We need a round trolling reel with a built-in line counter, for people who troll big lakes and inshore water from small boats. They have to put a lure back at the same distance every time, leave the rod in a holder, hear a fish take line, then fight it without the handle kicking backwards. The reel should lay its line evenly without help. Plan on 30,000 a year.

On a full spool I want a brake that can be set to at least 55 N of line pull, at least 0.6 m of line per handle turn, and no more than 45 N at the handle while winding against 20 N. Assume someone will sooner or later haul on the handle knob with 100 N. It must hold at least 400 m of 0.35 mm line and lay it over at least 80% of the spool's width. The counter reads 0 to 999 feet and stays within 5% over the first 60 m off a full spool. Freeing the spool and zeroing the counter should each take 15 N at most. Keep the reel under 500 g and under 240 mm wide over everything, because rods stand side by side. It lives in rain and salt spray and gets rinsed, not serviced.

It goes in ordinary tubular reel seats: foot 60 to 70 mm long and 13 to 16 mm wide, tips 1 to 1.5 mm thick, on a 20 mm round body. We have lathes, mills, presses, grinding, gear cutting and plastics moulding in house. Regular suppliers do castings, forgings, extrusions, powder-metal parts, laser and sheet work, springs, rubber, heat treatment, plating, anodising and paint, and we buy catalogue hardware freely.

## Design

**What the brief means in forces**

I take a full spool as 55 mm wound diameter. The worst steady case is a fish pulling at the full brake setting, for which I design at 64 N. At the 57.2 mm spool rim, through a 53:13 gear pair, that is 64 × 0.0286 × 4.08 = 7.5 N·m at the crank. A 100 N haul on a 78 mm crank gives 7.8 N·m, so the drive is sized for about 8 N·m from either end.

**1. One stiff frame around the spool**

Line of 0.35 mm must not slip behind the flanges, so the gap at the spool's rims has to be smaller than that. Two side plates on pillars would be simpler to tool. But screws in 2.8 mm holes let an M2.5 joint shift 0.15 mm, over half of the gap I want. I choose a one-piece A380 die casting, bored to 57.7 mm from the crank side, which leaves 0.25 mm around the rims. The left bearing seat is bored from the same side. The right bearing sits in the moulded mechanism plate, which the bore centres; it must lie within 0.1 mm of true, or line gets past one side.

The foot is a separate 304 stamping, 66 × 14 × 1.5 mm, held by four 3 mm rivets. The line pulls about 46 mm above it: 64 N × 46 mm over rivet rows 13.6 mm apart is about 108 N a rivet. The 100 N haul is worse, most of all upward with the knob at the front of its turn, 86 mm ahead of the rivets' middle and about 135 mm to the side: 100 × 86 / (2 × 13.6) + 100 × 135 / (2 × 36) + 100 / 4 is about 530 N on one rivet, which the rolled ends have to prove they can hold.

**2. Spool and gear ratio**

The spool is turned 6061-T6, with a 15 mm arbor and 32 to 36 mm between flanges. To 55 mm diameter it holds about 75 cm³, or 610 m at 0.35 × 0.35 mm per strand.

The ratio of 4.08 gives π × 55 × 4.08 = 0.70 m a turn. The 13-tooth bronze pinion would be undercut at 20°, so its profile is shifted by +0.3 module and the brass gear's by −0.3, which keeps the centres at 23.1 mm.

**3. A brake with six slipping faces**

Squeezing the gear between only two faces would need about 1,050 N for 55 N of line pull at a friction of 0.28. The adjuster would then be too stiff to turn during a fight. Three eared discs, one plain friction washer, two keyed steel discs and two pressure plates give six faces:

- 6 × 0.28 × 410 N × 10.5 mm = 7.2 N·m, or 64 N on a full spool.
- The friction pieces are phenolic laminate, run dry. The eared and keyed discs sit in the gear's recess, which saves width.
- Six disc springs in series give 2.0 mm of travel, or 2.7 turns of the star. A stiff stack would go from loose to locked in a fraction of a turn.
- The springs push against a collar on the crankshaft, so their force never reaches the plastic cover.
- A stop washer, keyed to the crankshaft under the star nut, meets a ledge on the shaft at the 64 N setting. Without it the star could be turned until the springs lie flat. The brake could then hold more than the 93 N of line pull at which the one-way clutch may slip, and the handle would kick back. The shim under the washer is chosen to suit each brake pack.

**4. Stopping the handle from kicking back**

A 12-tooth ratchet alone lets the crank turn back up to 30°, which is 41 mm at the knob. A bought one-way roller clutch stops it at once; its 12.2 N·m rating stands against 7.5 N·m. The ratchet and dog stay as backup.

**5. Freeing the spool**

The pinion's slot straddles a 2 mm cross pin in the spool shaft. A thumb lever moves a slide, whose ramps lift a yoke and draw the pinion 3 mm along the shaft, 1 mm clear of the pin. A crest on the ramps holds it there, and two springs push it home. The lever gets heavy under load, because the pinion must slide off a loaded pin: with 20 N on the line, a 25.5 mm lever would take about 5 + 20 × 10 / 12 = 22 N. So it is 40 mm long, for 22 × 25.5 / 40 = 14 N, and its swing starts clear of the counter. Disengaging the large gear instead would mean moving the loaded brake pack. A tension cap on the shaft's end prevents overrun.

**6. Counting from the spool, not from the line**

A wheel driven by the line would measure length directly, but it slips when wet and drags on a light lure. Counting spool turns costs accuracy as the spool empties, so I check that first:

- Three 44:23 steps and a 20:8 step give 17.5 spool turns for ten feet. At 55 mm that is 3.02 m against 3.05 m.
- After 60 m the diameter is about 52.6 mm, and the reading is about 3% high.

That fits the 5%, so gears drive three number drums. The drive is on the spool's side of the clutch, so it counts out in free spool and back on retrieve. One button swings the carry pinions clear and presses hammers on heart cams to zero all drums.

**7. Laying the line and sounding the alarm**

A worm with crossed right- and left-hand tracks carries the eye to and fro over 34.8 mm. It is geared to the spool, so it also moves in free spool. The 2.5 mm eye lets the line lag, so it covers about 32.5 of 36 mm. For the alarm, a steel tongue swings 1.3 mm into a toothed wheel on the spool shaft; a knob on the left cover turns it off. Whether it is heard over an engine is to be tested.

**8. Processes at 30,000 a year**

- Covers, mechanism plate, lever, star and carriage: moulded glass-filled nylon. They need even walls (1.8 mm on the covers), draft and cored bosses. The roller clutch's seat is milled afterwards, because its press fit is closer than the moulding.
- Counter and level-wind gears: moulded acetal, nylon or filled PBT.
- Crankshaft and clutch sleeve: turned 420 stainless, hardened and ground. The crankshaft's flats are milled, the sleeve's broached.
- Yoke and level-wind pawl: metal injection moulded. Gear bush: sintered.
- Foot, crank arm, ratchet, dog and steel discs: blanked. Friction pieces: laser cut.
- Main gear and pinion: turned and hobbed.

**Bought parts:** ball bearings, roller clutch, disc and wave springs, pins, clips, rivets, screws, nut, washers, shim, threaded insert, O-ring and the ceramic line ring.

**Order of assembly**

1. Rivet the foot to the frame and press in the left bearing.
2. Build the spool with its shaft, middle bearing, counter pinion and cross pin; slide it in.
3. Fit carriage, guide bar, shield, worm and pawl, then the left gears and the left cover with its clicker.
4. Build the counter in its cage, set to zero. Fit it, the crankshaft and the pins to the mechanism plate, and the plate to the frame.
5. Add slide, pinion with yoke, springs, gear and brake pack. Keep grease off the friction faces.
6. Fit the right cover with roller clutch, bearing barrel and lever.
7. Fit tension cap, disc springs, the chosen shim, stop washer, star, crank and knob. Test brake, clutch, count and reset.

**Check against the brief**

The model that follows doesn't have the thinner walls that 500 g would take; its mass awaits the buyer's answer.

| Target | Verdict |
|---|---|
| Brake at least 55 N | To be tested: 64 N at a friction of 0.28; it needs 0.24, wet as well as dry |
| At least 0.6 m a turn | Met: 0.70 m |
| At most 45 N at the handle | To be tested: 20 × 27.5 × 4.08 / 78 = 29 N before losses |
| 100 N on the knob | Missed: the roller clutch, which has no bearings of its own, must steady the shaft against about 300 N. It isn't made for that: a bearing has to be added beside it, which isn't in the model yet. Still to be tested are the foot's rivets and the flats in the aluminium arm, which are tight (about 250 MPa evenly spread, against a yield of 276) |
| At least 400 m of line | Met: 610 m closely wound, about 500 m loosely |
| At least 80% of width laid | Met: 90% |
| 0 to 999 ft, within 5% over 60 m | Met by calculation: about 3%; re-meshing after a reset is to be tested |
| At most 15 N to zero | To be tested: estimated 4 to 7 N |
| At most 15 N to free the spool | To be tested: about 3 N with slack line and 14 N with 20 N on it; missed once the line pulls more than about 22 N |
| Under 500 g | Missed: about 548 g, and about 15 g more with the added bearing and the longer shaft, sleeve and boss it needs |
| Under 240 mm wide | Met: 212 mm, clicker knob to crank knob, and about 10 mm more with the added bearing |
| Reel seat | Met: 66 × 14 mm, hollowed to a 10 mm radius for the 20 mm body; the 1.5 mm tips are at the upper limit, so the strip must not run over its nominal thickness |
| Rain and salt spray | To be tested: the housing isn't sealed; it relies on grease, stainless, plastic and the frame's paint. Where the aluminium is bare against the stainless foot, rivets and screws, it needs a sealant |

The mass pays for the pressure plates, the roller clutch and a fourth ball bearing, which I keep. May the reel weigh 565 g, with the added bearing? If not, about 63 g must come out of the frame, spool and brass gear. That is a third of the roughly 185 g they weigh, so it has to be worked out whether their walls can spare it, and the thinner walls have to be tested at the full brake setting. The clutch lever's 14 N is too close to 15 N to count on: the force has to be measured with 20 N on the line. At what line pull must 15 N still free the spool? Above about 22 N the lever has to be longer than 40 mm. The lever's plastic shaft has to be tested too, with the 50 × 0.040 = 2 N·m that a hard push of 50 N puts on it. The roller clutch runs on 420 stainless, softer than the 58 HRC that bearing makers ask for, because ordinary bearing steel would rust here. With 15% off its rating, a guess that its maker has to confirm, the clutch still holds 10.4 N·m. That is 10.4 / (0.0275 × 4.08) = 93 N of line pull, against the 64 N at which the star meets its stop. But such ratings assume a rigid steel housing. In its nylon seat the clutch may slip sooner; if it does so below 7.5 N·m, the seat needs a steel ring. A pack 0.28 mm thinner loses 64 × 0.28 / 2.0 = 9 N, which leaves only 55 N, so its wear has to be tested too.

design.py (build123d, millimetres) builds the pieces and their assembly, and ends with product, the parts list, where each made piece names the folder of its shop programs. Its other words: bodies: what moves as one, the first standing still; joins: how the copies of a body hold; joints: a tree, each at 0 in the pose drawn; stops: copies that meet at the end of a range; loops: pins that close a linkage; couples: gears, screws, belts and cables; followers: pushed along until they touch; springs: their two ends; order: each copy with the way it comes from, and how far; show: about six seconds of the product at work; stands: false if it is held, hung or bolted down; mounted: what a wall, door or bench holds; along: threaded on before the wire is fixed; bends: pressed aside as the other moves; limbs: a latch, tab or flap that bends as part of its piece; carries: the load of its use; yearly: how many are made in a year; spec: the ratings, loads, sizes and flows of such a product; turn: leaves its place by turning. Part 1 of 3:

FILE: design.py
"""Round trolling reel with star drag, free-spool lever, level wind, clicker and line counter.

The reel's own axes: x to the rear, y up from the rod, z along the spool toward the crank. Levels (_Z) count from the spool's middle.
"""
import math
from functools import cache

from build123d import *


O = Vector(0, 0)
CUT, KEEP = Mode.SUBTRACT, Mode.INTERSECT
UP = Plane(O, x_dir=(1, 0, 0), z_dir=(0, 1, 0))
FORWARD = Plane(O, x_dir=(0, 1, 0), z_dir=(-1, 0, 0))


def polar(r, angle, about=O):
    return about + Vector(r, 0).rotate(Axis.Z, angle)


def heading(a, b):
    return math.degrees(math.atan2(b.Y - a.Y, b.X - a.X))


def apex(a, ra, b, rb):
    """The point ra from a and rb from b, left of the line from a to b."""
    d = (b - a).length
    return polar(ra, heading(a, b) + math.degrees(math.acos((ra**2 + d**2 - rb**2) / (2 * ra * d))), a)


# Housing
ROLL, AXIS_HEIGHT = 65, 50.1
WALL, DRAFT, PLAY, CENTRE_DEPTH = 1.8, 1, 0.2, 1.6
RING_R, NOSE_R, NOSE_AT = 37, 29.5, 190
NOSE = polar(12, NOSE_AT)
FRAME_Z, WEB_Z, LEFT_WALL_Z, WINDOW_Z = 32, 27.5, -26, 24
FRAME_BORE, CORE_DRAFT = 57.7, 0.6  # bored, 0.25 clear of the spool's rims
REAR_BAR, THUMB_BAR, FOOT_BAR = (-8, 3.2), (-12, 9.5), 11.5  # from and to in y, from and to in x, half width
PANEL_Y, VENT_PITCH = 34, 9.7
VENT = [(1.8, 4.2), (4.1, 0.4), (2.4, -1.6), (-6.8, -4), (-7.6, -1.2), (-0.9, 3.7)]
FLOOR_Y, FOOT_Y, FLOOR_X, SHROUD_Z = -30.85, -35.2, 13.2, 22
CLICK_AT = 79
LEFT_SCREWS = [polar(33.5, CLICK_AT + 45 + 90 * k) for k in range(4)]
RIGHT_SCREWS = [polar(33, 20), polar(33, 105), polar(37, 208), polar(33, 325)]
SEAT_Z, SCREW_L, TAP_DEPTH = 37.6, 10, 5.2
BAND_Z, RIM_Z, DOME_Z, DOME_R, PANEL_DEPTH = -36, -38.6, -46, 31.5, 0.8
PLATE_Z, SHOULDER_Z, DECK_Z, HUMP_Z, TURRET_Z = 34.5, 38, 45.5, 48.4, 63
GEARBOX_Z, BOSS_D, BOSS_Z, LEAD_IN = 59, 22.6, 74.7, 0.6

# Foot, for a standard rod reel seat
FOOT_L, FOOT_W, FOOT_T, ROD_R, FOOT_ARC = 66, 14, 1.5, 10, 35
WING, RIVET_GRID, CLAMP_HOLE, CLAMP_PITCH = (22.6, 45), (13.6, 36), (5.6, 7), 35

# Spool
SPOOL_D, SPOOL_W, FLANGE_Z, FLANGE_ROOT_Z, ARBOR_D, ARBOR_FILLET, STUD_AT = 57.2, 36, 25, 16, 15, 4, 65
SPOOL_BORE, SHOULDER_D, JOURNAL, SHAFT_END, KNURL_Z = 6, 6.5, 5, 4, 11
DISH = [(55.2, FLANGE_Z), (54.6, 19.7), (SPOOL_BORE, 19.6)]  # hollow of a flange's outer face
SHAFT_FLATS, PIN_Z = (1.5, 2), 38
B695, B694, MID_BEARING_Z = (5, 13, 4, 7.6), (4, 11, 4, 6.2), 26  # bore, outside, width, inner ring
SHAFT_Z = (-39, -31.7, LEFT_WALL_Z, MID_BEARING_Z, 40, 68.7)  # ends and shoulders
BARREL_D, BARREL_FLANGE, BARREL_BORE, BARREL_Z = 13, (14.4, 1), 8.5, (58.3, 68.4)
GLAND_D, GLAND_Z, THRUST_PAD, CUSHION = (10.6, 12.2), (63.9, 65.4), (11, 0.3), (11.4, 1)
CAP_D, CAP_THREAD, CAP_PITCH, CAP_Z = 16, 12, 0.5, (63.5, 69.1, 69.9, 71.1)  # mouth, end of the thread, floor, top

# Drive and drag
MODULE, PINION_N, GEAR_N, SHIFT = 0.7, 13, 53, 0.3
CRANK = polar(MODULE * (PINION_N + GEAR_N) / 2, 250)
PINION_Z, GROOVE_Z, GROOVE_D, SLOT = (37, 54.4), (40.6, 42.6), 7.4, 2.2
GEAR_Z, GEAR_W, GEAR_FLOOR, GEAR_BORE, EAR_W, EARS = 46.4, 8, 2.6, 12, 4, 4
DISC_D, WASHER_BORE, KEYED_T, WASHER_T, PRESSURE_T = 28, GEAR_BORE + PLAY, 1, 1, 2.5
CRANK_D, CRANK_AF, RATCHET_AF, WAIST_D, COLLAR_D, COLLAR_T = 8, 6, 5, 9.5, 13, 2.5
ARM_SEAT_D, ARM_AF = 7, 4  # the standard 7 x 4 seat of reel handles, plain under the star's thread
CRANK_END_Z, CRANK_HUB_Z, RATCHET_Z, COLLAR_Z = 26.5, 28.5, 34.8, (36.9, GEAR_Z - WASHER_T - PRESSURE_T)
STACK_Z = GEAR_Z + GEAR_FLOOR
GEAR_BUSH = (GEAR_BORE - 0.1, WASHER_T + GEAR_FLOOR - PLAY)
SLEEVE_D, SLEEVE_Z = 11.99, (STACK_Z + 3 * WASHER_T + 2 * KEYED_T + PRESSURE_T, 74)  # h6, for the roller clutch HF1216
DISC_SPRINGS, DISC_SPRING_H, SHIM_T, STAR_PITCH = 6, 0.71, 0.5, 0.75  # at full drag each disc is pressed from 1.05, with 410 N
LEDGE_Z, LEDGE_AF, STAR_STOP_T = SLEEVE_Z[1] + DISC_SPRINGS * DISC_SPRING_H + SHIM_T, 5, 1  # deeper flats leave a ledge, which stops the star at full drag
STAR_R, STAR_ARMS, STAR_AT, STAR_T = 39.5, 5, 27, 4.4
STAR_Z = (72, LEDGE_Z + STAR_STOP_T, 81, 84.5)  # skirt, thrust face, arms, hub
STAR_NUT_D, STAR_NUT_FLANGE, SKIRT_D = 11, (13.5, 0.8), (23.6, 26.8)
RATCHET_R, RATCHET_ROOT, RATCHET_N, RATCHET_T, DOG_AT = 12, 10, 12, 2, 70
DOG_REACH, DOG_TAIL, DOG_SPRING = (22.5, 3), (0.8, -7), (2.5, 6.5)
DOG_PLANE = Plane(polar(RATCHET_ROOT, DOG_AT, CRANK), x_dir=polar(1, DOG_AT - 90), z_dir=(0, 0, 1))
DOG = DOG_PLANE.from_local_coords(DOG_REACH)
SPRING_SEAT = DOG_PLANE.from_local_coords(Vector(DOG_REACH) + DOG_TAIL - (DOG_SPRING[1], 0))

# Crank and knob
ARM_L, ARM_TAIL, ARM_W, ARM_END_W, ARM_T, ARM_AT, ARM_Z = 78, 22, 15.5, 13, 4, 120.5, 87.5
JOGGLE, JOGGLE_DROP, BEND_R, LOCK_SCREW = (39, 52), 6, 10, 10.5
ARM_WASHER_D, ARM_SEAT_Z = 14, ARM_Z - 1
KNOB, KNOB_AT = polar(ARM_L, ARM_AT, CRANK), 117
KNOB_Z = ARM_Z - JOGGLE_DROP + ARM_T
COLLAR_L, NECK_D, RIVET_HEAD = 11, 15.5, (7, 1.5)
SPINDLE_D, SPINDLE_L, SPINDLE_FLANGE, TAIL_D, CORE_D = (7, 4), 60, (10, 2), 5, 8.9
KNOB_ROWS = [(0, 0, 7.75, 7.75), (7, 0, 8.2, 8.2), (14, 0.5, 9.3, 9.2), (20, 1, 11.5, 10.8), (25, 1.8, 16, 12.8), (30, 2.3, 23.5, 15.8), (36, 2.5, 31.5, 19),
             (44, 2.5, 35.5, 21), (53, 2.5, 33, 19.3), (59.5, 2.5, 25.5, 15), (63.8, 2.5, 15.5, 9), (65.4, 2.5, 7, 4.2)]  # height, shift, half length, half width
KNOB_TIP = (2.5, 0, 65.8)

# Free-spool clutch
LEVER, LEVER_AT, LEVER_L, LEVER_SWING, LEVER_Z, PAD_Z = Vector(9, 23), 112, 40, 52, (46, 53), 37.5
LEVER_SHAFT, LEVER_AF, THROW, CRANK_PIN = 7, 5, 9, 4
SLIDE_TRAVEL = 2 * THROW * math.sin(math.radians(LEVER_SWING / 2))
THROW_AT = LEVER_SWING / 2 - 90
SLIDE_Z, SLIDE_W, LIFT, CREST = (37.4, 39.2), 16, 3, 0.5
YOKE_POSTS, YOKE_T, YOKE_SLEEVE = [Vector(-14, 0), Vector(14, 0)], 1.8, 5
YOKE_Z = GROOVE_Z[0] + 0.1
YOKE_PIN_Z, SOCKET_Z = 31, 58
YOKE_SPRING = (4.4, SOCKET_Z - YOKE_Z - YOKE_SLEEVE)

# Level wind and clicker
FINE, SPOOL_GEAR_N, IDLER_N, WORM_GEAR_N = 0.5, 16, (64, 42), 18
WORM = polar(34.3, NOSE_AT)
IDLER = apex(WORM, FINE * (IDLER_N[1] + WORM_GEAR_N) / 2, O, FINE * (IDLER_N[0] + SPOOL_GEAR_N) / 2)
WORM_D, WORM_JOURNAL, LEAD, TURNS, TRACK_W, TRACK_ROOT, WORM_Z = 6, 4, 6, 6, 1.1, 3.8, 22.4
TURN_ARC, TURN_LEAD = 45, 1.2  # each end of a track runs nearly straight round
TURN_RISE, TRACK_ARC = TURN_LEAD * TURN_ARC / 360, 360 * TURNS - 2 * TURN_ARC
TRAVERSE = LEAD * TRACK_ARC / 360 + 2 * TURN_RISE
WORM_CLIP_Z = WEB_Z + 0.95
WORM_GEAR_Z, IDLER_Z, CLICK_Z = (-30.3, -27.8), (-34.3, -32.3), (-37.4, -34.6)
SHIELD_D, SHIELD_T, SHIELD_GAP = 8, 0.5, 96
BUSH_D, BUSH_L, BUSH_SPIGOT, HUB_FLAT = 8.1, 2, 1.8, 5.1
SHIELD_Z = (-24.5, WEB_Z - BUSH_L)
BAR_D, BAR_Y, EYE_Y, EYE_D, EYE_L, CARRIAGE_W = 2.5, 8.2, 17, 11.8, 7, 10
BAR, BAR_HEAD = WORM + (0, BAR_Y), (4, 1.2)
PAWL_D, PAWL_BOSS, BLADE_T, BLADE_AT = 4, 12, 0.6, 20
CLICKER, CLICK_SEAT_Z, CLICK_SWING = polar(24.5, CLICK_AT), -39.8, 30
CLICK_KNOB = (13.4, 10, 9.5)  # base, top, height
CLICK_STEM, CLICK_AF, CLICK_HUB, CLICK_HUB_Z = 5, 3.6, 10.2, -33
CLICK_R, CLICK_N, CLICK_DEPTH, STOP_R, STOP_D, LUG_W = 12, 14, 1.9, 7.2, 3.4, 3.6
CLICK_T, CLICK_W, CLICK_BEND, CLICK_NOSE, CLICK_BITE = 0.3, 3.4, 1.2, 2.6, 1.3
CLICK_ROOT, CLICK_GRIP, CLICK_KEY, DETENT = Vector(4.2, 3), 4.3, 1.4, 0.35
CLICK_LEAN = math.degrees(math.asin((CLICK_R - CLICK_BITE + CLICK_NOSE - CLICK_ROOT.Y) / CLICKER.length))

# Line counter
POD, POD_D, POD_Z, FACET, FACET_AT, FACET_Z = Vector(-30, 49), 37.6, 6, 14.9, 77, 32
POD_PLANE = Plane(POD, x_dir=polar(1, FACET_AT - 90), z_dir=(0, 0, 1))
LENS, LENS_AT = (9.6, 19, 1), (4.8, 22.3)
TONGUE_Z, TONGUE_ARC = 36.5, 60
STEP_N, COARSE, DRUM_N, CARRY_N = (44, 23), 0.8, 20, 8  # 17.5 spool turns count ten feet
STEP_CD, STEP_W, STEP_PITCH = FINE * sum(STEP_N) / 2, 1.8, 2.3
STEP_Z = [PLATE_Z + 0.3 + k * STEP_PITCH for k in range(3)]
DRUM, PIVOT_REACH = POD_PLANE.from_local_coords((4, 3.6)), 14.3
PIVOT = polar(-PIVOT_REACH, FACET_AT, DRUM)
CARRY = apex(PIVOT, COARSE * CARRY_N, DRUM, COARSE * (DRUM_N + CARRY_N) / 2)
STEP_1 = polar(STEP_CD, 118)
STEP_2 = apex(STEP_1, STEP_CD, PIVOT, STEP_CD)
DRUM_R, DRUM_PITCH, DRUM_Z, AXLE_D = 8.5, 7, 11.2, 2
HEART_W, DRUM_GEAR_W, RIM_W, LOCK_W, DRUM_TIP = 1.6, 1.3, 3, 1.2, 8.8
HEART_FLAT, HEART_ARC, HEART_R = 1.9, 35, 6.8  # the flanks rise at 23 degrees
CARRY_R, CARRY_Z, CARRY_W, SQUARE, CHEEK_Z, CHEEK_T = 3.95, 9.3, 4.5, (4.4, 3.4), (8, 32.2), 1.2
RESET_SWING, OVERTRAVEL, HAMMER_L, UNITS_LEAD = 35, 2.5, 16, 10  # the hammers end on the hearts' flats, short of the slots' ends
HAMMER_AT = FACET_AT - math.degrees(math.asin((HEART_FLAT + 0.06) / PIVOT_REACH)) - RESET_SWING
CLEFT_AT = HAMMER_AT + RESET_SWING - 90 - heading(DRUM, CARRY)
PEG, PEG_D = polar(11.5, 23), 4
SPINE, SPINE_D, STAY, STAY_D = Vector(6.3, -0.9), 3.8, Vector(-8.7, 9.6), 4.2
LEAF_T, LEAF_Z, LEAF_R, LEAF_LEG, LEAF_TILT = 0.8, (4.9, 6.5), 5.3, (-3.2, 2), 1.5
COIL_R, COIL_WIRE, COIL_PITCH, COIL_TURNS, COIL_LEGS, COIL_POST = 3.7, 0.9, 0.95, 4, (15, 11.3), 3
COIL_Z, ROCKER_BORE, PIVOT_PIN_Z = CHEEK_Z[1] + CHEEK_T + 0.6, 3.8, 11.2
AXLE_Z, AXLE_L, CARRY_AXLE_L, AXLE_HEAD = 6.9, 36, 25.3, (3, 0.6)
EAR, DRAIN, POST_D = Vector(-43.5, 31.5), polar(17.2, 270, CRANK), 3.2

# Standard parts
STUD, WASHER, GUIDE_RING = (2.5, 6), (5.3, 10, 1), (2.5, 9, 2.5)
PIN, DOG_PIN, YOKE_PIN, WORM_WASHER = (2, 10), (4, 16), (3, 30), (4.3, 9, 0.8)
ROLLER_CLUTCH, LIP_D, WAVE_SPRING, INSERT = (12, 18, 16), 16.8, (6, 7.8, 1.8), (5, 6, 5)
CLUTCH_SEAT_D, CLUTCH_Z = ROLLER_CLUTCH[1] - 0.08, (GEARBOX_Z - WALL, GEARBOX_Z - WALL + ROLLER_CLUTCH[2])
DOG_PIN_Z = DECK_Z - WALL - 0.4 - DOG_PIN[1]


# Features

def pad(outline, z0, z1, draft=0, edge=0, mode=Mode.ADD, on=Plane.XY):
    """Extrudes an outline from z0 to z1, narrowing by the draft; edge rounds the far end."""
    feature = Solid.extrude(outline.face(), (0, 0, abs(z1 - z0)))
    if draft:
        feature = feature.draft(feature.faces().sort_by(Axis.Z)[1:-1], Plane.XY, draft)
    if edge:
        feature = feature.fillet(edge, feature.edges().group_by(Axis.Z)[-1])
    add(on * Pos(Z=z0) * (feature if z1 > z0 else feature.mirror(Plane.XY)), mode=mode)


def post(d, z0, z1, at=O, **how):
    pad(disc(d, at), z0, z1, **how)


def hole(d, z0, z1, at=O, **how):
    pad(disc(d, at), z0, z1, mode=CUT, **how)


def socket(d, mouth, floor, at=O, lead=LEAD_IN):
    """A hole with a cone at its mouth, which finds the pin."""
    hole(d, mouth, floor, at)
    hole(d + 2 * lead, mouth, mouth + math.copysign(lead, floor - mouth), at, draft=45)


def turned(profile, mode=Mode.ADD):
    """Revolves (diameter, z) points about z."""
    with BuildSketch(Plane.XZ) as section:
        Polygon(*[(d / 2, z) for d, z in profile], align=None)
    revolve(section.sketch, Axis.Z, mode=mode)


def centre_hole(z):
    """The end of a turned profile that runs on the tailstock."""
    return [(2 * CENTRE_DEPTH * math.tan(math.radians(30)), z), (0, z - CENTRE_DEPTH)]


def disc(d, at=O):
    return Face(Wire.make_circle(d / 2)).moved(Pos(at))


def rectangle(x0, x1, y0, y1, corner=0):
    return polygon([(x0, y0), (x1, y0), (x1, y1), (x0, y1)], corner)


def polygon(points, corner=0):
    face = Face(Wire.make_polygon(points))
    face = face if face.normal_at().Z > 0 else Face(Wire.make_polygon(points[::-1]))
    return face.fillet_2d(corner, face.vertices()) if corner else face


def belt(a, ra, b, rb):
    """Two circles and their common tangents."""
    way, wrap = heading(a, b), math.degrees(math.acos((ra - rb) / (b - a).length))
    with BuildSketch() as outline:
        with BuildLine():
            back = ThreePointArc(*[polar(ra, way + t, a) for t in (wrap, 180, -wrap)])
            front = ThreePointArc(*[polar(rb, way + t, b) for t in (-wrap, 0, wrap)])
            Line(back @ 1, front @ 0)
            Line(front @ 1, back @ 0)
        make_face()
    return outline.face()


def egg(inset=0):
    return belt(O, RING_R - inset, NOSE, NOSE_R - inset)


def arc_slot(middle, start, end, width, about=O):
    """Follows a point as it swings about another."""
    with BuildSketch() as outline:
        SlotArc(Edge.make_three_point_arc(*[about + middle.rotate(Axis.Z, t) for t in (start, (start + end) / 2, end)]), width)
    face = outline.face()
    return face if face.normal_at().Z > 0 else -face


def flats(d, across):
    return (disc(d) & rectangle(-d, d, -across / 2, across / 2)).face()


def one_flat(d, height):
    return (disc(d) & rectangle(-d, d, -d, height)).face()


@cache
def teeth(module, count, shift=0, tip=None, pressure=20, backlash=0.12):
    """Involute spur teeth, the first on +x."""
    a, pitch = math.radians(pressure), module * count / 2
    base, root, tip = pitch * math.cos(a), pitch - module * (1.25 - shift), tip or pitch + module * (1 + shift)
    involute = lambda t: math.tan(t) - t
    thickness = module * (math.pi / 2 + 2 * shift * math.tan(a) - backlash)
    half = lambda r: math.degrees(thickness / (2 * pitch) + involute(a) - involute(math.acos(min(base / r, 1))))
    foot, step, edges = max(base, root), 360 / count, []
    for middle in (k * step for k in range(count)):
        for side in (-1, 1):
            edges.append(Edge.make_three_point_arc(*[polar(r, middle + side * half(r)) for r in (foot, (foot + tip) / 2, tip)]))
            if foot > root:
                edges.append(Edge.make_line(*[polar(r, middle + side * half(foot)) for r in (root, foot)]))
        edges.append(Edge.make_three_point_arc(*[polar(tip, middle + t * half(tip)) for t in (-1, 0, 1)]))
        edges.append(Edge.make_three_point_arc(*[polar(root, middle + t) for t in (half(foot), step / 2, step - half(foot))]))
    face = Face(Wire(edges))
    return face if face.normal_at().Z > 0 else -face


def drum_teeth():
    """Nearly pointed, like the pinions', so that they slip into mesh after a reset."""
    return teeth(COARSE, DRUM_N, tip=DRUM_TIP, pressure=25)


def carry_teeth():
    return teeth(COARSE, CARRY_N, tip=CARRY_R, pressure=25)


# Frame and covers

def floor_channel(inset=0):
    """Over the foot's rivets."""
    return rectangle(inset - FLOOR_X, FLOOR_X - inset, FLOOR_Y + inset, -20)


def spool_room():
    with BuildPart() as room:
        post(FRAME_BORE - 0.5, WEB_Z, LEFT_WALL_Z, draft=CORE_DRAFT)
        pad(floor_channel(), WEB_Z, -SHROUD_Z, CORE_DRAFT)
    return room.part

def frame_casting():
    with BuildPart() as frame:
        pad(egg(), -FRAME_Z, FRAME_Z)
        for side, screws in ((-1, LEFT_SCREWS), (1, RIGHT_SCREWS)):
            pad(egg(WALL), side * FRAME_Z, side * WEB_Z, 2, 0.3, CUT)
            for screw in screws:
                post(6.4, side * WEB_Z, side * FRAME_Z, screw, draft=2)
        add(spool_room(), mode=CUT)
        window = lambda x0, x1, corner: rectangle(x0, x1, -WINDOW_Z, WINDOW_Z, corner)
        pad(window(THUMB_BAR[1], 50, 2.5), RING_R + 1, REAR_BAR[1], DRAFT, 0.8, CUT, UP)
        pad(window(FOOT_BAR, 50, 6), -RING_R - 1, REAR_BAR[0], DRAFT, 0.8, CUT, UP)
        for way in (1, -1):
            pad(window(-55, THUMB_BAR[0], 2), NOSE.Y + way * 40, NOSE.Y, DRAFT, mode=CUT, on=UP)
        skin = egg().outer_wire()
        fillet([edge for edge in frame.edges() if abs((edge @ 0.5).Z) < WINDOW_Z + 0.1 and skin.distance_to(tuple(edge @ 0.5)[:2]) < 0.001], 0.8)
        pad(rectangle(31.2, 34.2, -21, 21, 1.4), REAR_BAR[0], -0.3, 3, mode=CUT, on=UP)
        # thumb bar: a sunk panel with a front lip and four vents
        pad(rectangle(-25, 6.8, -WINDOW_Z - 0.3, WINDOW_Z + 0.3), RING_R, PANEL_Y, 35, mode=CUT, on=UP)
        pad(rectangle(THUMB_BAR[0] + 0.3, -9.2, -21.8, 21.8), PANEL_Y, PANEL_Y + 0.8, 30, on=UP)
        for k in range(4):
            pad(polygon(VENT, 1.1).moved(Pos(0, (k - 1.5) * VENT_PITCH)), PANEL_Y, 26, 2, mode=CUT, on=UP)
        # seat of the foot, with holes for a rod clamp
        pad(rectangle(-16, 16, 0.7 - WINDOW_Z, WINDOW_Z - 0.7), -RING_R - 1, FOOT_Y, 5, mode=CUT, on=UP)
        hole(2 * (ROD_R + FOOT_T + PLAY), -15, 15, Vector(FOOT_Y - 0.8 + foot_rise() - ROD_R, 0), on=FORWARD)
        for side in (-1, 1):
            pad(clamp_hole(side), FOOT_Y, FLOOR_Y + 1.5, 2, mode=CUT, on=UP)
        post(17, -WEB_Z, LEFT_WALL_Z - 5.5, draft=2)  # bearing boss
        hole(B695[1] - 0.6, LEFT_WALL_Z, LEFT_WALL_Z - B695[2] + 0.3, draft=2)
        hole(10, LEFT_WALL_Z - B695[2] + 0.3, -FRAME_Z, draft=2)
        post(4, -WEB_Z, IDLER_Z[0] - 2, IDLER, draft=0.7)
    return frame.part


def make_frame():
    with BuildPart() as frame:
        add(frame_casting())
        hole(B695[1] - 0.01, LEFT_WALL_Z, LEFT_WALL_Z - B695[2])
        hole(FRAME_BORE, WEB_Z, LEFT_WALL_Z + 0.3)
        hole(BUSH_D, SHIELD_Z[0] - BUSH_L, WEB_Z, WORM)
        hole(WORM_JOURNAL + 0.6, -WEB_Z, 0, WORM)
        hole(BAR_D + 0.1, -WEB_Z - 1, WEB_Z + 1, BAR)
        for side, screws in ((-1, LEFT_SCREWS), (1, RIGHT_SCREWS)):
            for screw in screws:
                hole(2.5, side * FRAME_Z, side * (FRAME_Z - TAP_DEPTH), screw)
                hole(2.05, side * FRAME_Z, side * (FRAME_Z - TAP_DEPTH - 0.8), screw)
        for rivet in rivet_places():
            hole(3.1, FOOT_Y, FLOOR_Y + 1.5, rivet, on=UP)
    return frame.part


def rivet_places():
    return [Vector(x * RIVET_GRID[0] / 2, y * RIVET_GRID[1] / 2) for x in (-1, 1) for y in (-1, 1)]

def clamp_hole(side):
    return rectangle(-CLAMP_HOLE[0] / 2, CLAMP_HOLE[0] / 2, -CLAMP_HOLE[1] / 2, CLAMP_HOLE[1] / 2, 1.8).moved(Pos(0, side * CLAMP_PITCH / 2))


def foot_rise():
    return (ROD_R + 2 * FOOT_T) * (1 - math.cos(math.radians(FOOT_ARC)))


def under_foot(above):
    """All that lies under the surface so far above the foot's underside."""
    centre = Vector(0, foot_rise() - ROD_R)
    heel = polar(ROD_R + 2 * FOOT_T, 90 - FOOT_ARC, centre)
    with BuildPart() as block:
        with BuildSketch(Plane.YZ):
            with BuildLine():
                crown = CenterArc(centre, ROD_R + above, 90 - FOOT_ARC, 2 * FOOT_ARC)
                for side in (1, -1):
                    TangentArc(crown @ (side < 0), (side * heel.X, above), tangent=-side * (crown % (side < 0)))
                Polyline((heel.X, above), (35, above), (35, -15), (-35, -15), (-35, above), (-heel.X, above))
            make_face()
        extrude(amount=45, both=True)
    return block.part


def foot_outline(grow=0):
    with BuildSketch() as outline:
        Rectangle(FOOT_L + 2 * grow, FOOT_W + 2 * grow)
        Rectangle(WING[0] + 2 * grow, WING[1] + 2 * grow)
        fillet(outline.vertices(), 2.5)
    return outline.face()


def make_foot():
    with BuildPart() as foot:
        add(under_foot(FOOT_T))
        add(under_foot(0), mode=CUT)
        pad(foot_outline(), -1, 6, mode=KEEP)
        for rivet in rivet_places():
            hole(3.1, 0, FOOT_T, rivet)
        for side in (-1, 1):
            pad(clamp_hole(side), 0, FOOT_T, mode=CUT)
    return foot.part


def dome(sink):
    """The left cover's dome, sunk by so much, down to the frame."""
    rise = RIM_Z - DOME_Z
    radius = (DOME_R**2 + rise**2) / (2 * rise)
    with BuildPart() as cap:
        with BuildSketch(Plane.XZ):
            with BuildLine():
                arc = CenterArc((0, DOME_Z + radius), radius - sink, -90, math.degrees(math.asin(DOME_R / radius)))
                Polyline(arc @ 1, ((arc @ 1).X, -FRAME_Z), (0, -FRAME_Z), arc @ 0)
            make_face()
        revolve(axis=Axis.Z)
    return cap.part


def ridge():
    """The clicker's detent lies across the knob's seat."""
    with BuildPart() as bar:
        pad(polygon([(-0.6, 0), (0, DETENT + 0.1), (0.6, 0)]), -CLICK_KNOB[0] / 2, CLICK_KNOB[0] / 2, on=Plane.YZ)
        hole(CLICK_KNOB[0] - 4.4, 0, 1)
    return bar.part


def make_left_cover():
    with BuildPart() as panels:  # four sunk sectors leave a raised cross
        for k, reach in enumerate((7, 11, 11, 11)):
            pad(polygon([(reach, 0), (reach + 32, -32), (reach + 32, 32)], 5).rotate(Axis.Z, CLICK_AT + 90 * k), RIM_Z, DOME_Z - 1)
        add(dome(PANEL_DEPTH), mode=CUT)
    clear = math.degrees(math.asin((STOP_D + LUG_W + 0.1) / 2 / STOP_R))
    with BuildPart() as seat:  # bosses over the idler's post and under the clicker knob, and the clicker's stops
        for angle in (-clear, CLICK_SWING + clear):
            post(STOP_D, CLICK_Z[1] - 0.4, DOME_Z, polar(STOP_R, CLICK_AT + 90 + angle, CLICKER), draft=-DRAFT)
        post(6.8, IDLER_Z[0] - PLAY, DOME_Z, IDLER, draft=-DRAFT)
        post(CLICK_KNOB[0] + 4, CLICK_SEAT_Z + WALL, DOME_Z, CLICKER, draft=-DRAFT)
        add(dome(PANEL_DEPTH + 0.6), mode=KEEP)
        post(CLICK_KNOB[0] + 0.2, CLICK_SEAT_Z + WALL, CLICK_SEAT_Z, CLICKER)
    with BuildPart() as cover:
        pad(egg(), -FRAME_Z, BAND_Z, DRAFT, 0.5)
        pad(egg(0.8), BAND_Z, RIM_Z, DRAFT, 0.8)
        add(dome(0))
        add(panels.part, mode=CUT)
        pad(egg(WALL), -FRAME_Z, RIM_Z + WALL, DRAFT, 0.6, CUT)
        add(dome(WALL + PANEL_DEPTH), mode=CUT)
        for screw in LEFT_SCREWS:
            post(6.4, -SEAT_Z - 0.5, -FRAME_Z, screw, draft=DRAFT)
            hole(5.3, -SEAT_Z, DOME_Z, screw, draft=-DRAFT)
            hole(2.8, -FRAME_Z, -SEAT_Z, screw)
        add(seat.part)
        hole(CLICK_HUB + 0.4, -FRAME_Z, CLICK_SEAT_Z + WALL, CLICKER)
        hole(CLICK_KNOB[0] + 0.4, CLICK_SEAT_Z, DOME_Z, CLICKER)
        hole(CLICK_STEM + PLAY, CLICK_SEAT_Z, -FRAME_Z, CLICKER)
        add(Pos(CLICKER.X, CLICKER.Y, CLICK_SEAT_Z) * Rot(Z=CLICK_AT + 180) * Rot(X=180) * ridge())
        hole(4, IDLER_Z[0] - PLAY, -40, IDLER, draft=0.5)
    return cover.part


def bridge(inset=0):
    """Round the gears between reel and counter."""
    r = FINE * (STEP_N[0] + 2) / 2 + 0.9 + WALL - inset
    return belt(STEP_2, r, PIVOT, r)


def gearbox(inset=0):
    return disc(43.6 - 2 * inset, CRANK)


def pod_section(inset):
    return (disc(POD_D - 2 * inset) & rectangle(-30, 30, -30, FACET - inset)).face().moved(POD_PLANE.location)


def tongue(grow=0):
    """The sector in which the seam of the counter steps aside."""
    return polygon([POD, *[polar(30, FACET_AT + t * (TONGUE_ARC / 2 + grow), POD) for t in (-1, 1)]])


def facet_plane():
    """On the counter's flat face, at the middle of the window."""
    sink = (FACET_Z - LENS_AT[1]) * math.tan(math.radians(CORE_DRAFT))
    normal = polar(1, FACET_AT) + (0, 0, -math.tan(math.radians(CORE_DRAFT)))
    return Plane(POD_PLANE.from_local_coords((LENS_AT[0], FACET - sink, LENS_AT[1])), x_dir=POD_PLANE.x_dir, z_dir=normal)


def lens_outline(grow=0):
    return rectangle(-LENS[0] / 2 - grow, LENS[0] / 2 + grow, -LENS[1] / 2 - grow, LENS[1] / 2 + grow, 0.8)


def make_plate():
    """Carries the drive and the clutch, and is the counter's shell."""
    with BuildPart() as lip:  # centres the cover
        for inset, mode in ((WALL + 0.06, Mode.ADD), (2 * WALL - 0.5, CUT)):
            for outline in (egg(inset), gearbox(inset)):
                pad(outline, PLATE_Z, PLATE_Z + 1.5, mode=mode)
        pad(bridge(WALL), PLATE_Z, PLATE_Z + 1.5, mode=CUT)
        for screw in RIGHT_SCREWS:
            hole(8, PLATE_Z, PLATE_Z + 1.5, screw)
    with BuildPart() as spigot:  # an open ring with crush ribs centres the plate in the frame's bore
        post(FRAME_BORE - 0.4, FRAME_Z, FLANGE_Z + 0.6, draft=0.5)
        for angle in (30, 90, 150, 205, 335):
            post(1.4, FRAME_Z, FLANGE_Z + 0.6, polar(FRAME_BORE / 2 - 0.65, angle), draft=0.5)
        hole(FRAME_BORE - 3.2, FRAME_Z, FLANGE_Z + 0.6, draft=-0.5)
        pad(polygon([O, *[polar(60, angle) for angle in (215, 270, 330)]]), FRAME_Z, FLANGE_Z, mode=CUT)
    with BuildPart() as shroud:  # fills the channel over the foot, so that no line gets behind the spool
        pad(floor_channel(0.05), FRAME_Z, SHROUD_Z, CORE_DRAFT)
        hole(FRAME_BORE - 0.2, FRAME_Z, SHROUD_Z, draft=-0.5)
    with BuildPart() as tab:
        post(POD_D, PLATE_Z, TONGUE_Z, POD)
        pad(tongue(), PLATE_Z, TONGUE_Z, mode=KEEP)
        hole(POD_D - 2 * WALL, PLATE_Z, TONGUE_Z, POD)
    with BuildPart() as plate:
        for outline in (egg(), gearbox(), bridge(), disc(POD_D, POD), disc(6, EAR)):
            pad(outline, FRAME_Z, PLATE_Z)
        add([lip.part, spigot.part, shroud.part, tab.part])
        # counter
        pad(pod_section(0), FACET_Z, POD_Z, CORE_DRAFT, 0.8)
        pad(pod_section(WALL), PLATE_Z, POD_Z + WALL, CORE_DRAFT, mode=CUT)
        pad(lens_outline(0.05), 1, -LENS[2], mode=CUT, on=facet_plane())
        pad(lens_outline(-0.7), 0, -WALL - 0.3, mode=CUT, on=facet_plane())
        pad(arc_slot(PEG, -1, RESET_SWING + OVERTRAVEL, PEG_D + PLAY, PIVOT), POD_Z, POD_Z + WALL, mode=CUT)
        # seats and posts
        post(4.2, POD_Z + WALL, DRUM_Z - CHEEK_T - 0.3, DRUM, draft=DRAFT)
        socket(AXLE_D + 0.1, DRUM_Z - CHEEK_T - 0.3, AXLE_Z, DRUM)
        post(AXLE_D, POD_Z + WALL, PIVOT_PIN_Z, PIVOT, edge=LEAD_IN)
        post(17.4, FRAME_Z, MID_BEARING_Z, draft=DRAFT)
        socket(B695[1] + 0.04, MID_BEARING_Z, MID_BEARING_Z + B695[2], lead=0.4)  # lifts off over the bearing, the counter's pinion and the cross pin
        hole(B695[1] + 0.4, PLATE_Z, MID_BEARING_Z + B695[2], draft=DRAFT)
        post(17, FRAME_Z, CRANK_HUB_Z, CRANK, draft=DRAFT)
        hole(B695[1] - 0.08, PLATE_Z, PLATE_Z - B695[2], CRANK)
        hole(10, PLATE_Z - 1, PLATE_Z - B695[2] - 0.5, CRANK)
        hole(JOURNAL + 0.4, CRANK_HUB_Z, PLATE_Z, CRANK)
        for place in YOKE_POSTS:
            post(6.5, PLATE_Z, SLIDE_Z[0] - 0.1, place)
            post(6.5, FRAME_Z, YOKE_PIN_Z - 1.2, place)
            hole(YOKE_PIN[0] - 0.03, SLIDE_Z[0], YOKE_PIN_Z, place)
        post(3, PLATE_Z, SLIDE_Z[0] - 0.1, Vector(LEVER.X, 10.5))
        post(BAR_HEAD[0], FRAME_Z, WEB_Z + BAR_HEAD[1] + 0.3, BAR)
        for place, level in zip((STEP_1, STEP_2), STEP_Z):
            post(5.2, PLATE_Z, level - 0.1, place)
            post(POST_D, PLATE_Z, level + 6, place, draft=0.5)
        post(8.4, RATCHET_Z - 0.1, DOG_PIN_Z - 1, DOG, draft=0.5)
        hole(DOG_PIN[0] - 0.04, RATCHET_Z, DOG_PIN_Z, DOG)
        with BuildSketch(DOG_PLANE.offset(PLATE_Z)):  # the dog spring's channel
            with Locations(DOG_PLANE.to_local_coords(SPRING_SEAT)):
                with Locations((1, 0)):
                    Rectangle(5, DOG_SPRING[0] + 2.3)
                with Locations((3, 0)):
                    Rectangle(6, DOG_SPRING[0] + 0.3, mode=CUT)
        extrude(amount=2.6)
        for screw in RIGHT_SCREWS:
            hole(2.8, FRAME_Z, PLATE_Z, screw)
        for place in (EAR, DRAIN):
            hole(2.4, FRAME_Z, PLATE_Z, place)
    return plate.part


def turret(inset=0):
    """Over the pinion and the yoke's springs."""
    return [belt(O, 9.6 - inset, place, 5.1 - inset) for place in YOKE_POSTS]


def cover_body(inset):
    """The right cover's outside, or with an inset the room in it."""
    slope = 40
    with BuildPart() as body:
        knee = SHOULDER_Z - inset * math.tan(math.radians(slope / 2))
        pad(egg(inset), PLATE_Z, knee)
        pad(egg(inset), knee, DECK_Z - inset, slope)
        for outline in (bridge(inset), disc(POD_D - 2 * inset, POD)):
            pad(outline, PLATE_Z, DECK_Z - inset, DRAFT, 0.5 if inset else 1.5)
        pad(gearbox(inset), PLATE_Z, GEARBOX_Z - inset, DRAFT, 3 - inset)
        pad(belt(YOKE_POSTS[0], 10.2 - inset, YOKE_POSTS[1] + (2.5, 0), 10.2 - inset), SHOULDER_Z, HUMP_Z - inset, DRAFT, 2.2 - inset)
        for outline in turret(inset):
            pad(outline, SHOULDER_Z, TURRET_Z - inset, DRAFT, 2.4 - inset)
    return body.part


def right_cover_moulding():
    with BuildPart() as room:
        add(cover_body(WALL))
        for screw in RIGHT_SCREWS:
            hole(7.2, PLATE_Z, DECK_Z, screw, draft=-DRAFT)
    with BuildPart() as cover:
        add(cover_body(0))
        post(6, PLATE_Z, DECK_Z - 1.5, EAR, draft=DRAFT, edge=1)
        add(room.part, mode=CUT)
        pad(tongue(0.3), PLATE_Z, TONGUE_Z + 0.1, mode=CUT)
        hole(1.8, PLATE_Z, DECK_Z - 3, EAR)
        ceiling = DECK_Z - WALL
        for screw in RIGHT_SCREWS:
            hole(5.4, DECK_Z, SEAT_Z, screw, draft=DRAFT)
            hole(2.8, PLATE_Z, SEAT_Z, screw)
        # bosses of the barrel, the roller clutch and the lever
        post(BARREL_D + 4, TURRET_Z - 1, BARREL_Z[0] + BARREL_FLANGE[1], draft=DRAFT)
        hole(BARREL_D, TURRET_Z, BARREL_Z[0])
        post(BOSS_D, GEARBOX_Z - 1, BOSS_Z, CRANK, draft=DRAFT, edge=0.5)
        fillet(cover.edges().sort_by_distance(polar(BOSS_D / 2, 270, CRANK) + (0, 0, GEARBOX_Z))[0], WALL / 2)
        hole(ROLLER_CLUTCH[1] - 0.6, *CLUTCH_Z, CRANK, draft=0.5)
        hole(LIP_D, GEARBOX_Z, BOSS_Z, CRANK)  # the lip stops the clutch's cup, and clears the disc springs
        post(LEVER_SHAFT + 4, DECK_Z - 3.3, LEVER_Z[0] - PLAY, LEVER)
        hole(LEVER_SHAFT + 0.3, DECK_Z - 3.3, LEVER_Z[0], LEVER)
        # sockets that steady the posts and pins, and keep down what turns on them
        for place, level in zip((STEP_1, STEP_2), STEP_Z[1:]):
            post(6, ceiling, level + STEP_W + 0.3, place, draft=DRAFT)
            socket(POST_D + PLAY, level + STEP_W + 0.3, ceiling, place)
        post(8.4, ceiling, RATCHET_Z + RATCHET_T + PLAY, DOG, draft=DRAFT)
        pad(belt(DOG, 1.2, polar(DOG_SPRING[1] - 1.6, DOG_AT - 90, SPRING_SEAT) + polar(0.6, DOG_AT + 180), 2.2), ceiling, PLATE_Z + 2.8, DRAFT)  # roofs the dog's spring
        socket(DOG_PIN[0] + PLAY, RATCHET_Z + RATCHET_T + PLAY, ceiling, DOG)
        for place, outline in zip(YOKE_POSTS, turret(WALL - 0.6)):
            pad((outline - disc(2 * place.length - 5.4)).face(), TURRET_Z - WALL + 0.2, SOCKET_Z)
            socket(YOKE_PIN[0] + PLAY, SOCKET_Z, TURRET_Z - WALL, place, 0.25)
        post(5, ceiling, STEP_Z[2] + STEP_W + 0.45, PIVOT)
        socket(AXLE_D + PLAY, STEP_Z[2] + STEP_W + 0.45, ceiling + 0.7, PIVOT)
        post(4.8, ceiling, STEP_Z[2] + PLAY, DRUM, draft=0.5)
        socket(AXLE_D + 0.1, STEP_Z[2] + PLAY, AXLE_Z + AXLE_L + 0.4, DRUM, 0.9)
    return cover.part


def make_right_cover():
    with BuildPart() as cover:
        add(right_cover_moulding())
        hole(CLUTCH_SEAT_D, *CLUTCH_Z, CRANK)
    return cover.part


# Spool

def spool_profile():
    flange = [*DISH[::-1], (SPOOL_D, FLANGE_Z), (SPOOL_D, SPOOL_W / 2), (ARBOR_D, FLANGE_ROOT_Z)]
    with BuildSketch(Plane.XZ) as section:
        Polygon(*[(d / 2, z) for d, z in flange], *[(d / 2, -z) for d, z in flange[::-1]], align=None)
        for d, radius in ((ARBOR_D, ARBOR_FILLET), (SPOOL_D, 0.4)):
            fillet(section.vertices().filter_by(lambda v: abs(v.X - d / 2) < 0.01 and abs(v.Y) < FLANGE_Z), radius)
    return section.sketch


def make_spool():
    with BuildPart() as spool:
        revolve(spool_profile(), Axis.Z)
        hole(STUD[0], 0, ARBOR_D / 2 + 1, on=UP)
    return spool.part

def shaft_profile():
    """The seat centres the spool, its knurled end drives it, and a shoulder stops it."""
    z, seat, knurl = SHAFT_Z, SPOOL_BORE - 0.01, SPOOL_BORE + 0.06
    groove = CLICK_Z[0] - 0.1
    return [(0, z[0]), (SHAFT_END - 0.6, z[0]), (SHAFT_END, z[0] + 0.3), (SHAFT_END, groove - 0.7), (3.2, groove - 0.7), (3.2, groove), (SHAFT_END, groove),
            (SHAFT_END, z[1]), (JOURNAL, z[1]), (JOURNAL, z[2]), (seat, z[2]), (seat, KNURL_Z), (knurl, KNURL_Z), (knurl, DISH[-1][1]), (SHOULDER_D, DISH[-1][1]),
            (SHOULDER_D, z[3]), (JOURNAL, z[3]), (JOURNAL, z[4]), (SHAFT_END, z[4]), (SHAFT_END, z[5] - 0.4), (SHAFT_END - 0.8, z[5]), *centre_hole(z[5])]


def make_spool_shaft():
    with BuildPart() as shaft:
        turned(shaft_profile())
        pad(rectangle(-5, 5, SHAFT_FLATS[0], 5), SHAFT_Z[0], SHAFT_Z[1], mode=CUT)
        pad(rectangle(-5, 5, SHAFT_FLATS[1], 5), STEP_Z[0], SHAFT_Z[4], mode=CUT)
        hole(PIN[0], -5, 5, Vector(0, -PIN_Z), on=UP)
    return shaft.part


def barrel_profile():
    """The outside, from the cap's end."""
    (inner, outer), (flange, thickness) = BARREL_Z, BARREL_FLANGE
    return [(CAP_THREAD - 0.8, outer), (CAP_THREAD, outer - 0.4), (CAP_THREAD, TURRET_Z), (BARREL_D - 0.3, TURRET_Z), (BARREL_D + 0.06, TURRET_Z - 0.5),
            (BARREL_D + 0.06, inner + thickness), (flange, inner + thickness), (flange, inner)]


def make_bearing_barrel():
    """Knurled, and pressed into the cover from inside up to its flange. It holds the tip's ball bearing, and takes the tension cap and its O-ring."""
    with BuildPart() as barrel:
        turned([*barrel_profile(), *[(BARREL_BORE, z) for z in BARREL_Z]])
        hole(B694[1] - 0.01, BARREL_Z[0], BARREL_Z[0] + B694[2])
        turned([(GLAND_D[0], GLAND_Z[0]), (CAP_D, GLAND_Z[0]), (CAP_D, GLAND_Z[1]), (GLAND_D[0], GLAND_Z[1])], CUT)
    return barrel.part


def cap_mouth():
    """Leads the O-ring in, and squeezes it."""
    return [(GLAND_D[1] + 0.4, CAP_Z[0]), (GLAND_D[1], CAP_Z[0] + 0.5), (GLAND_D[1], GLAND_Z[1])]


def make_tension_cap():
    """Presses a bronze pad on the shaft's tip, through a rubber cushion."""
    mouth, thread_end, floor, top = CAP_Z
    with BuildPart() as cap:  # knurled outside
        turned([*cap_mouth(), (0, GLAND_Z[1]), (0, top), (CAP_D - 1.2, top), (CAP_D, top - 0.6), (CAP_D, mouth)])
        hole(CAP_THREAD, mouth, thread_end)
        hole(CAP_THREAD - CAP_PITCH, mouth, floor)
    return cap.part


# Drive and drag

def make_pinion():
    with BuildPart() as pinion:
        pad(teeth(MODULE, PINION_N, SHIFT, backlash=0.06), *PINION_Z)
        turned([(GROOVE_D, GROOVE_Z[0]), (14, GROOVE_Z[0]), (14, GROOVE_Z[1]), (GROOVE_D, GROOVE_Z[1])], CUT)
        hole(SHAFT_END + 0.03, *PINION_Z)
        hole(JOURNAL + PLAY, PINION_Z[0], SHAFT_Z[4] + PLAY)
        pad(rectangle(-SLOT / 2, SLOT / 2, -7, 7), PINION_Z[0], PINION_Z[0] + SLOT, mode=CUT)
    return pinion.part

def make_main_gear():
    with BuildPart() as gear:
        pad(teeth(MODULE, GEAR_N, -SHIFT, backlash=0.06), 0, GEAR_W)
        hole(GEAR_BORE, 0, GEAR_W)
        hole(DISC_D + 0.4, GEAR_FLOOR, GEAR_W)
        for k in range(EARS):
            hole(EAR_W + 1, GEAR_FLOOR, GEAR_W, polar(DISC_D / 2 - 0.5, 360 / EARS * k))
    return gear.part


def crankshaft_profile():
    d, top = CRANK_D - 0.05, ARM_Z + ARM_T - PLAY
    groove, collar = CRANK_HUB_Z - 0.1, COLLAR_Z[1] - COLLAR_T
    return [(0, CRANK_END_Z), (JOURNAL, CRANK_END_Z), (JOURNAL, groove - 0.8), (4, groove - 0.8), (4, groove), (JOURNAL, groove), (JOURNAL, PLATE_Z),
            (d, PLATE_Z), (d, COLLAR_Z[0]), (WAIST_D, COLLAR_Z[0]), (WAIST_D, collar), (COLLAR_D, collar), (COLLAR_D, COLLAR_Z[1]), (d, COLLAR_Z[1]), (d, ARM_SEAT_Z),
            (ARM_SEAT_D, ARM_SEAT_Z), (ARM_SEAT_D, top), (3.9, top), (3.9, top + 1.3), (5, top + 1.3), (5, top + 6.5), (4, top + 7), *centre_hole(top + 7)]


def make_crankshaft():
    with BuildPart() as shaft:
        turned(crankshaft_profile())
        for z0, z1, across in ((PLATE_Z, COLLAR_Z[0], RATCHET_AF), (COLLAR_Z[1], LEDGE_Z, CRANK_AF), (LEDGE_Z, ARM_SEAT_Z, LEDGE_AF), (ARM_SEAT_Z, ARM_Z + ARM_T + 8, ARM_AF)):
            for side in (-1, 1):
                pad(rectangle(-5, 5, side * across / 2, side * 5), z0, z1, mode=CUT)
    return shaft.part


def keyhole(across=CRANK_AF, d=CRANK_D):
    return flats(d + 0.1, across + 0.1)


def make_keyed(d, length):
    """A disc or bush on the crankshaft's flats."""
    with BuildPart() as ring:
        post(d, 0, length)
        pad(keyhole(), 0, length, mode=CUT)
    return ring.part


def make_keyed_disc():
    return make_keyed(DISC_D, KEYED_T)


def make_pressure_plate():
    """One at each end of the drag spreads the springs' force over the washers."""
    return make_keyed(DISC_D, PRESSURE_T)


def make_gear_bush():
    """The round journal on which the main gear slips. It also centres the friction washer."""
    return make_keyed(*GEAR_BUSH)


def make_eared_disc():
    with BuildPart() as washer:
        with BuildSketch():
            Circle(DISC_D / 2)
            with PolarLocations(DISC_D / 2 - 0.5, EARS):
                Circle(EAR_W / 2 + 0.35)
            Circle(WASHER_BORE / 2, mode=CUT)
        extrude(amount=WASHER_T)
    return washer.part


def make_friction_washer():
    with BuildPart() as washer:
        post(DISC_D, 0, WASHER_T)
        hole(WASHER_BORE, 0, WASHER_T)
    return washer.part


def make_sleeve():
    with BuildPart() as sleeve:
        add(make_keyed(SLEEVE_D, SLEEVE_Z[1] - SLEEVE_Z[0]))
        chamfer(sleeve.faces().sort_by(Axis.Z)[-1].outer_wire().edges(), 0.3)
    return sleeve.part


def make_ratchet():
    with BuildPart() as ratchet:
        faces = [DOG_AT - ARM_AT + 360 / RATCHET_N * k for k in range(RATCHET_N)]
        pad(polygon([polar(r, a + t) for a in faces for r, t in ((RATCHET_ROOT, 0), (RATCHET_R, 0), (RATCHET_R, 4))]), 0, RATCHET_T)
        pad(keyhole(RATCHET_AF), 0, RATCHET_T, mode=CUT)
    return ratchet.part


def make_dog():
    x, y, (side, tail) = -DOG_REACH[0], -DOG_REACH[1], DOG_TAIL
    with BuildPart() as dog:
        with BuildSketch():
            Polygon((x + 0.05, y + 0.05), (x + 7, y + 1), (side, -2), (side, tail - 1.6), (side + 3, tail - 1.6), (4.6, 0), (0, 3.5), (x + 5, y + 4.2), (x + 0.05, y + 2.6), align=None)
            Circle(5.2)
            Circle((DOG_PIN[0] + PLAY) / 2, mode=CUT)
        extrude(amount=RATCHET_T)
    return dog.part


def star_outline():
    with BuildSketch() as outline:
        Circle(15)
        for k in range(STAR_ARMS):
            add(polygon([(8, -7.5), (STAR_R, -3), (STAR_R, 3), (8, 7.5)]).rotate(Axis.Z, 360 / STAR_ARMS * k))
        fillet(outline.vertices().filter_by(lambda v: v.X**2 + v.Y**2 > 20**2), 2)
        fillet(outline.vertices().filter_by(lambda v: v.X**2 + v.Y**2 < 20**2), 2.5)
    return outline.face()


def make_star():
    skirt, face, arms, top = STAR_Z
    ceiling = face + STAR_NUT_FLANGE[1]
    with BuildPart() as star:
        for way in (-1, 1):
            pad(star_outline(), arms, arms + way * STAR_T / 2, 12, 0.7)
        post(SKIRT_D[1], skirt, arms - STAR_T / 2, draft=-DRAFT)  # laps over the cover's boss
        hole(SKIRT_D[0], skirt, arms - STAR_T / 2, draft=DRAFT)
        hole(LIP_D, arms - STAR_T / 2, ceiling, draft=DRAFT)  # clears the disc springs
        post(STAR_NUT_D + 5, ceiling + 2, top, draft=DRAFT)
        hole(STAR_NUT_D, ceiling, top)
    return star.part


def star_nut_profile():
    """The outside, from the crank's end."""
    (flange, thickness), face, top = STAR_NUT_FLANGE, STAR_Z[1], STAR_Z[3]
    return [(STAR_NUT_D - 0.4, top), (STAR_NUT_D + 0.08, top - 0.6), (STAR_NUT_D + 0.08, face + thickness), (flange, face + thickness), (flange, face)]


def make_star_nut():
    """Knurled, and set into the star. It takes the springs' thrust."""
    with BuildPart() as nut:
        turned([*star_nut_profile(), (CRANK_D, STAR_Z[1]), (CRANK_D, STAR_Z[3])])
    return nut.part


def make_star_stop():
    """Slides on the crankshaft's deeper flats under the star nut, and meets their ledge at full drag."""
    with BuildPart() as washer:
        post(ARM_WASHER_D, 0, STAR_STOP_T)
        pad(keyhole(LEDGE_AF + 0.1, CRANK_D + 0.1), 0, STAR_STOP_T, mode=CUT)
    return washer.part


# Crank

def under_arm(above):
    """All that lies under the surface so far above the crank arm's inner face."""
    slope = math.atan2(JOGGLE_DROP, JOGGLE[1] - JOGGLE[0])
    shift = (above - ARM_T / 2) * math.tan(slope / 2)
    with BuildPart() as block:
        with BuildSketch(Plane.XZ) as side:
            Polygon((-40, above), (JOGGLE[0] + shift, above), (JOGGLE[1] + shift, above - JOGGLE_DROP), (100, above - JOGGLE_DROP), (100, -25), (-40, -25), align=None)
            for x, radius in zip(JOGGLE, (BEND_R + above, BEND_R + ARM_T - above)):
                fillet(side.vertices().filter_by(lambda v: abs(v.X - x - shift) < 0.01), radius)
        extrude(amount=20, both=True)
    return block.part


def arm_outline(grow=0):
    return belt(Vector(-ARM_TAIL, 0), ARM_W / 2 + grow, Vector(ARM_L, 0), ARM_END_W / 2 + grow)


def make_crank_arm():
    with BuildPart() as arm:
        add(under_arm(ARM_T))
        add(under_arm(0), mode=CUT)
        pad(arm_outline(), -JOGGLE_DROP - 1, ARM_T + 1, mode=KEEP)
        pad(keyhole(ARM_AF, ARM_SEAT_D), 0, ARM_T, mode=CUT)
        hole(2.5, 0, ARM_T, Vector(-LOCK_SCREW, 0))
        hole(TAIL_D + 0.1, -JOGGLE_DROP, ARM_T, Vector(ARM_L, 0))
    return arm.part


def make_arm_washer():
    """Spreads the shaft's shoulder over the soft arm."""
    with BuildPart() as washer:
        post(ARM_WASHER_D, 0, ARM_Z - ARM_SEAT_Z)
        pad(keyhole(ARM_AF, ARM_SEAT_D), 0, ARM_Z - ARM_SEAT_Z, mode=CUT)
    return washer.part


def make_nut_cap():
    """Its twelve-point socket locks the crank nut."""
    with BuildPart() as cap:
        pad(belt(O, 7, Vector(-LOCK_SCREW, 0), 3.6), 0, 1.5)
        post(13.4, 1.5, 11.5, draft=2, edge=1.2)
        for turn in (0, 30):
            pad(polygon([polar(4.85, turn + 60 * k) for k in range(6)]), 0, 9.7, 0.5, mode=CUT)
        hole(WASHER[1] + 0.4, 0, WASHER[2] + PLAY)
        hole(2.8, 0, 1.5, Vector(-LOCK_SCREW, 0))
    return cap.part


def spindle_profile(riveted=True):
    grip, (d, height), (root, tip), flange = ARM_T + WASHER[2], RIVET_HEAD, SPINDLE_D, SPINDLE_FLANGE
    end = -grip - height * (1 if riveted else (d / TAIL_D) ** 2)
    tail = [(d, end), (d, -grip), (TAIL_D, -grip)] if riveted else [(TAIL_D, end)]
    return [(0, end), *tail, (TAIL_D, 0), (flange[0], 0), flange, (root, flange[1]), (tip, SPINDLE_L), (tip, SPINDLE_L + 2.2), (0, SPINDLE_L + 2.2)]


def make_spindle(riveted=True):
    with BuildPart() as spindle:
        turned(spindle_profile(riveted))
        turned([(3.2, SPINDLE_L), (6, SPINDLE_L), (6, SPINDLE_L + 0.7), (3.2, SPINDLE_L + 0.7)], CUT)
    return spindle.part


def make_knob_core():
    """Turns on the spindle, and carries the soft knob to beyond its middle."""
    (root, tip), seat = SPINDLE_D, SPINDLE_FLANGE[1] + PLAY
    with BuildPart() as core:
        post(12.5, 4.5, PLAY, draft=DRAFT)
        post(NECK_D, COLLAR_L, 4.5, draft=DRAFT, edge=0.6)
        hole(NECK_D - 3, COLLAR_L, 6, draft=DRAFT)
        post(CORE_D + 0.08, 6, SPINDLE_L - PLAY, draft=0.5)
        hole(SPINDLE_FLANGE[0] + 0.3, PLAY, seat)
        turned([(0, seat), (root + PLAY, seat), (tip + PLAY, SPINDLE_L), (0, SPINDLE_L)], CUT)
    return core.part


def make_knob():
    with BuildPart() as knob:
        sections = [Wire.make_ellipse(a + 0.01, b, Plane((shift, 0, z))) for z, shift, a, b in KNOB_ROWS]
        add(Solid.make_loft([*sections, Vertex(*KNOB_TIP)]))
        hole(CORE_D + 0.1, 0, SPINDLE_L - COLLAR_L + 4, draft=0.5)
    return knob.part


# Free-spool clutch

def lever_outline(inset=0):
    return belt(O, 7 - inset, Vector(LEVER_L, 0), 4.4 - inset)
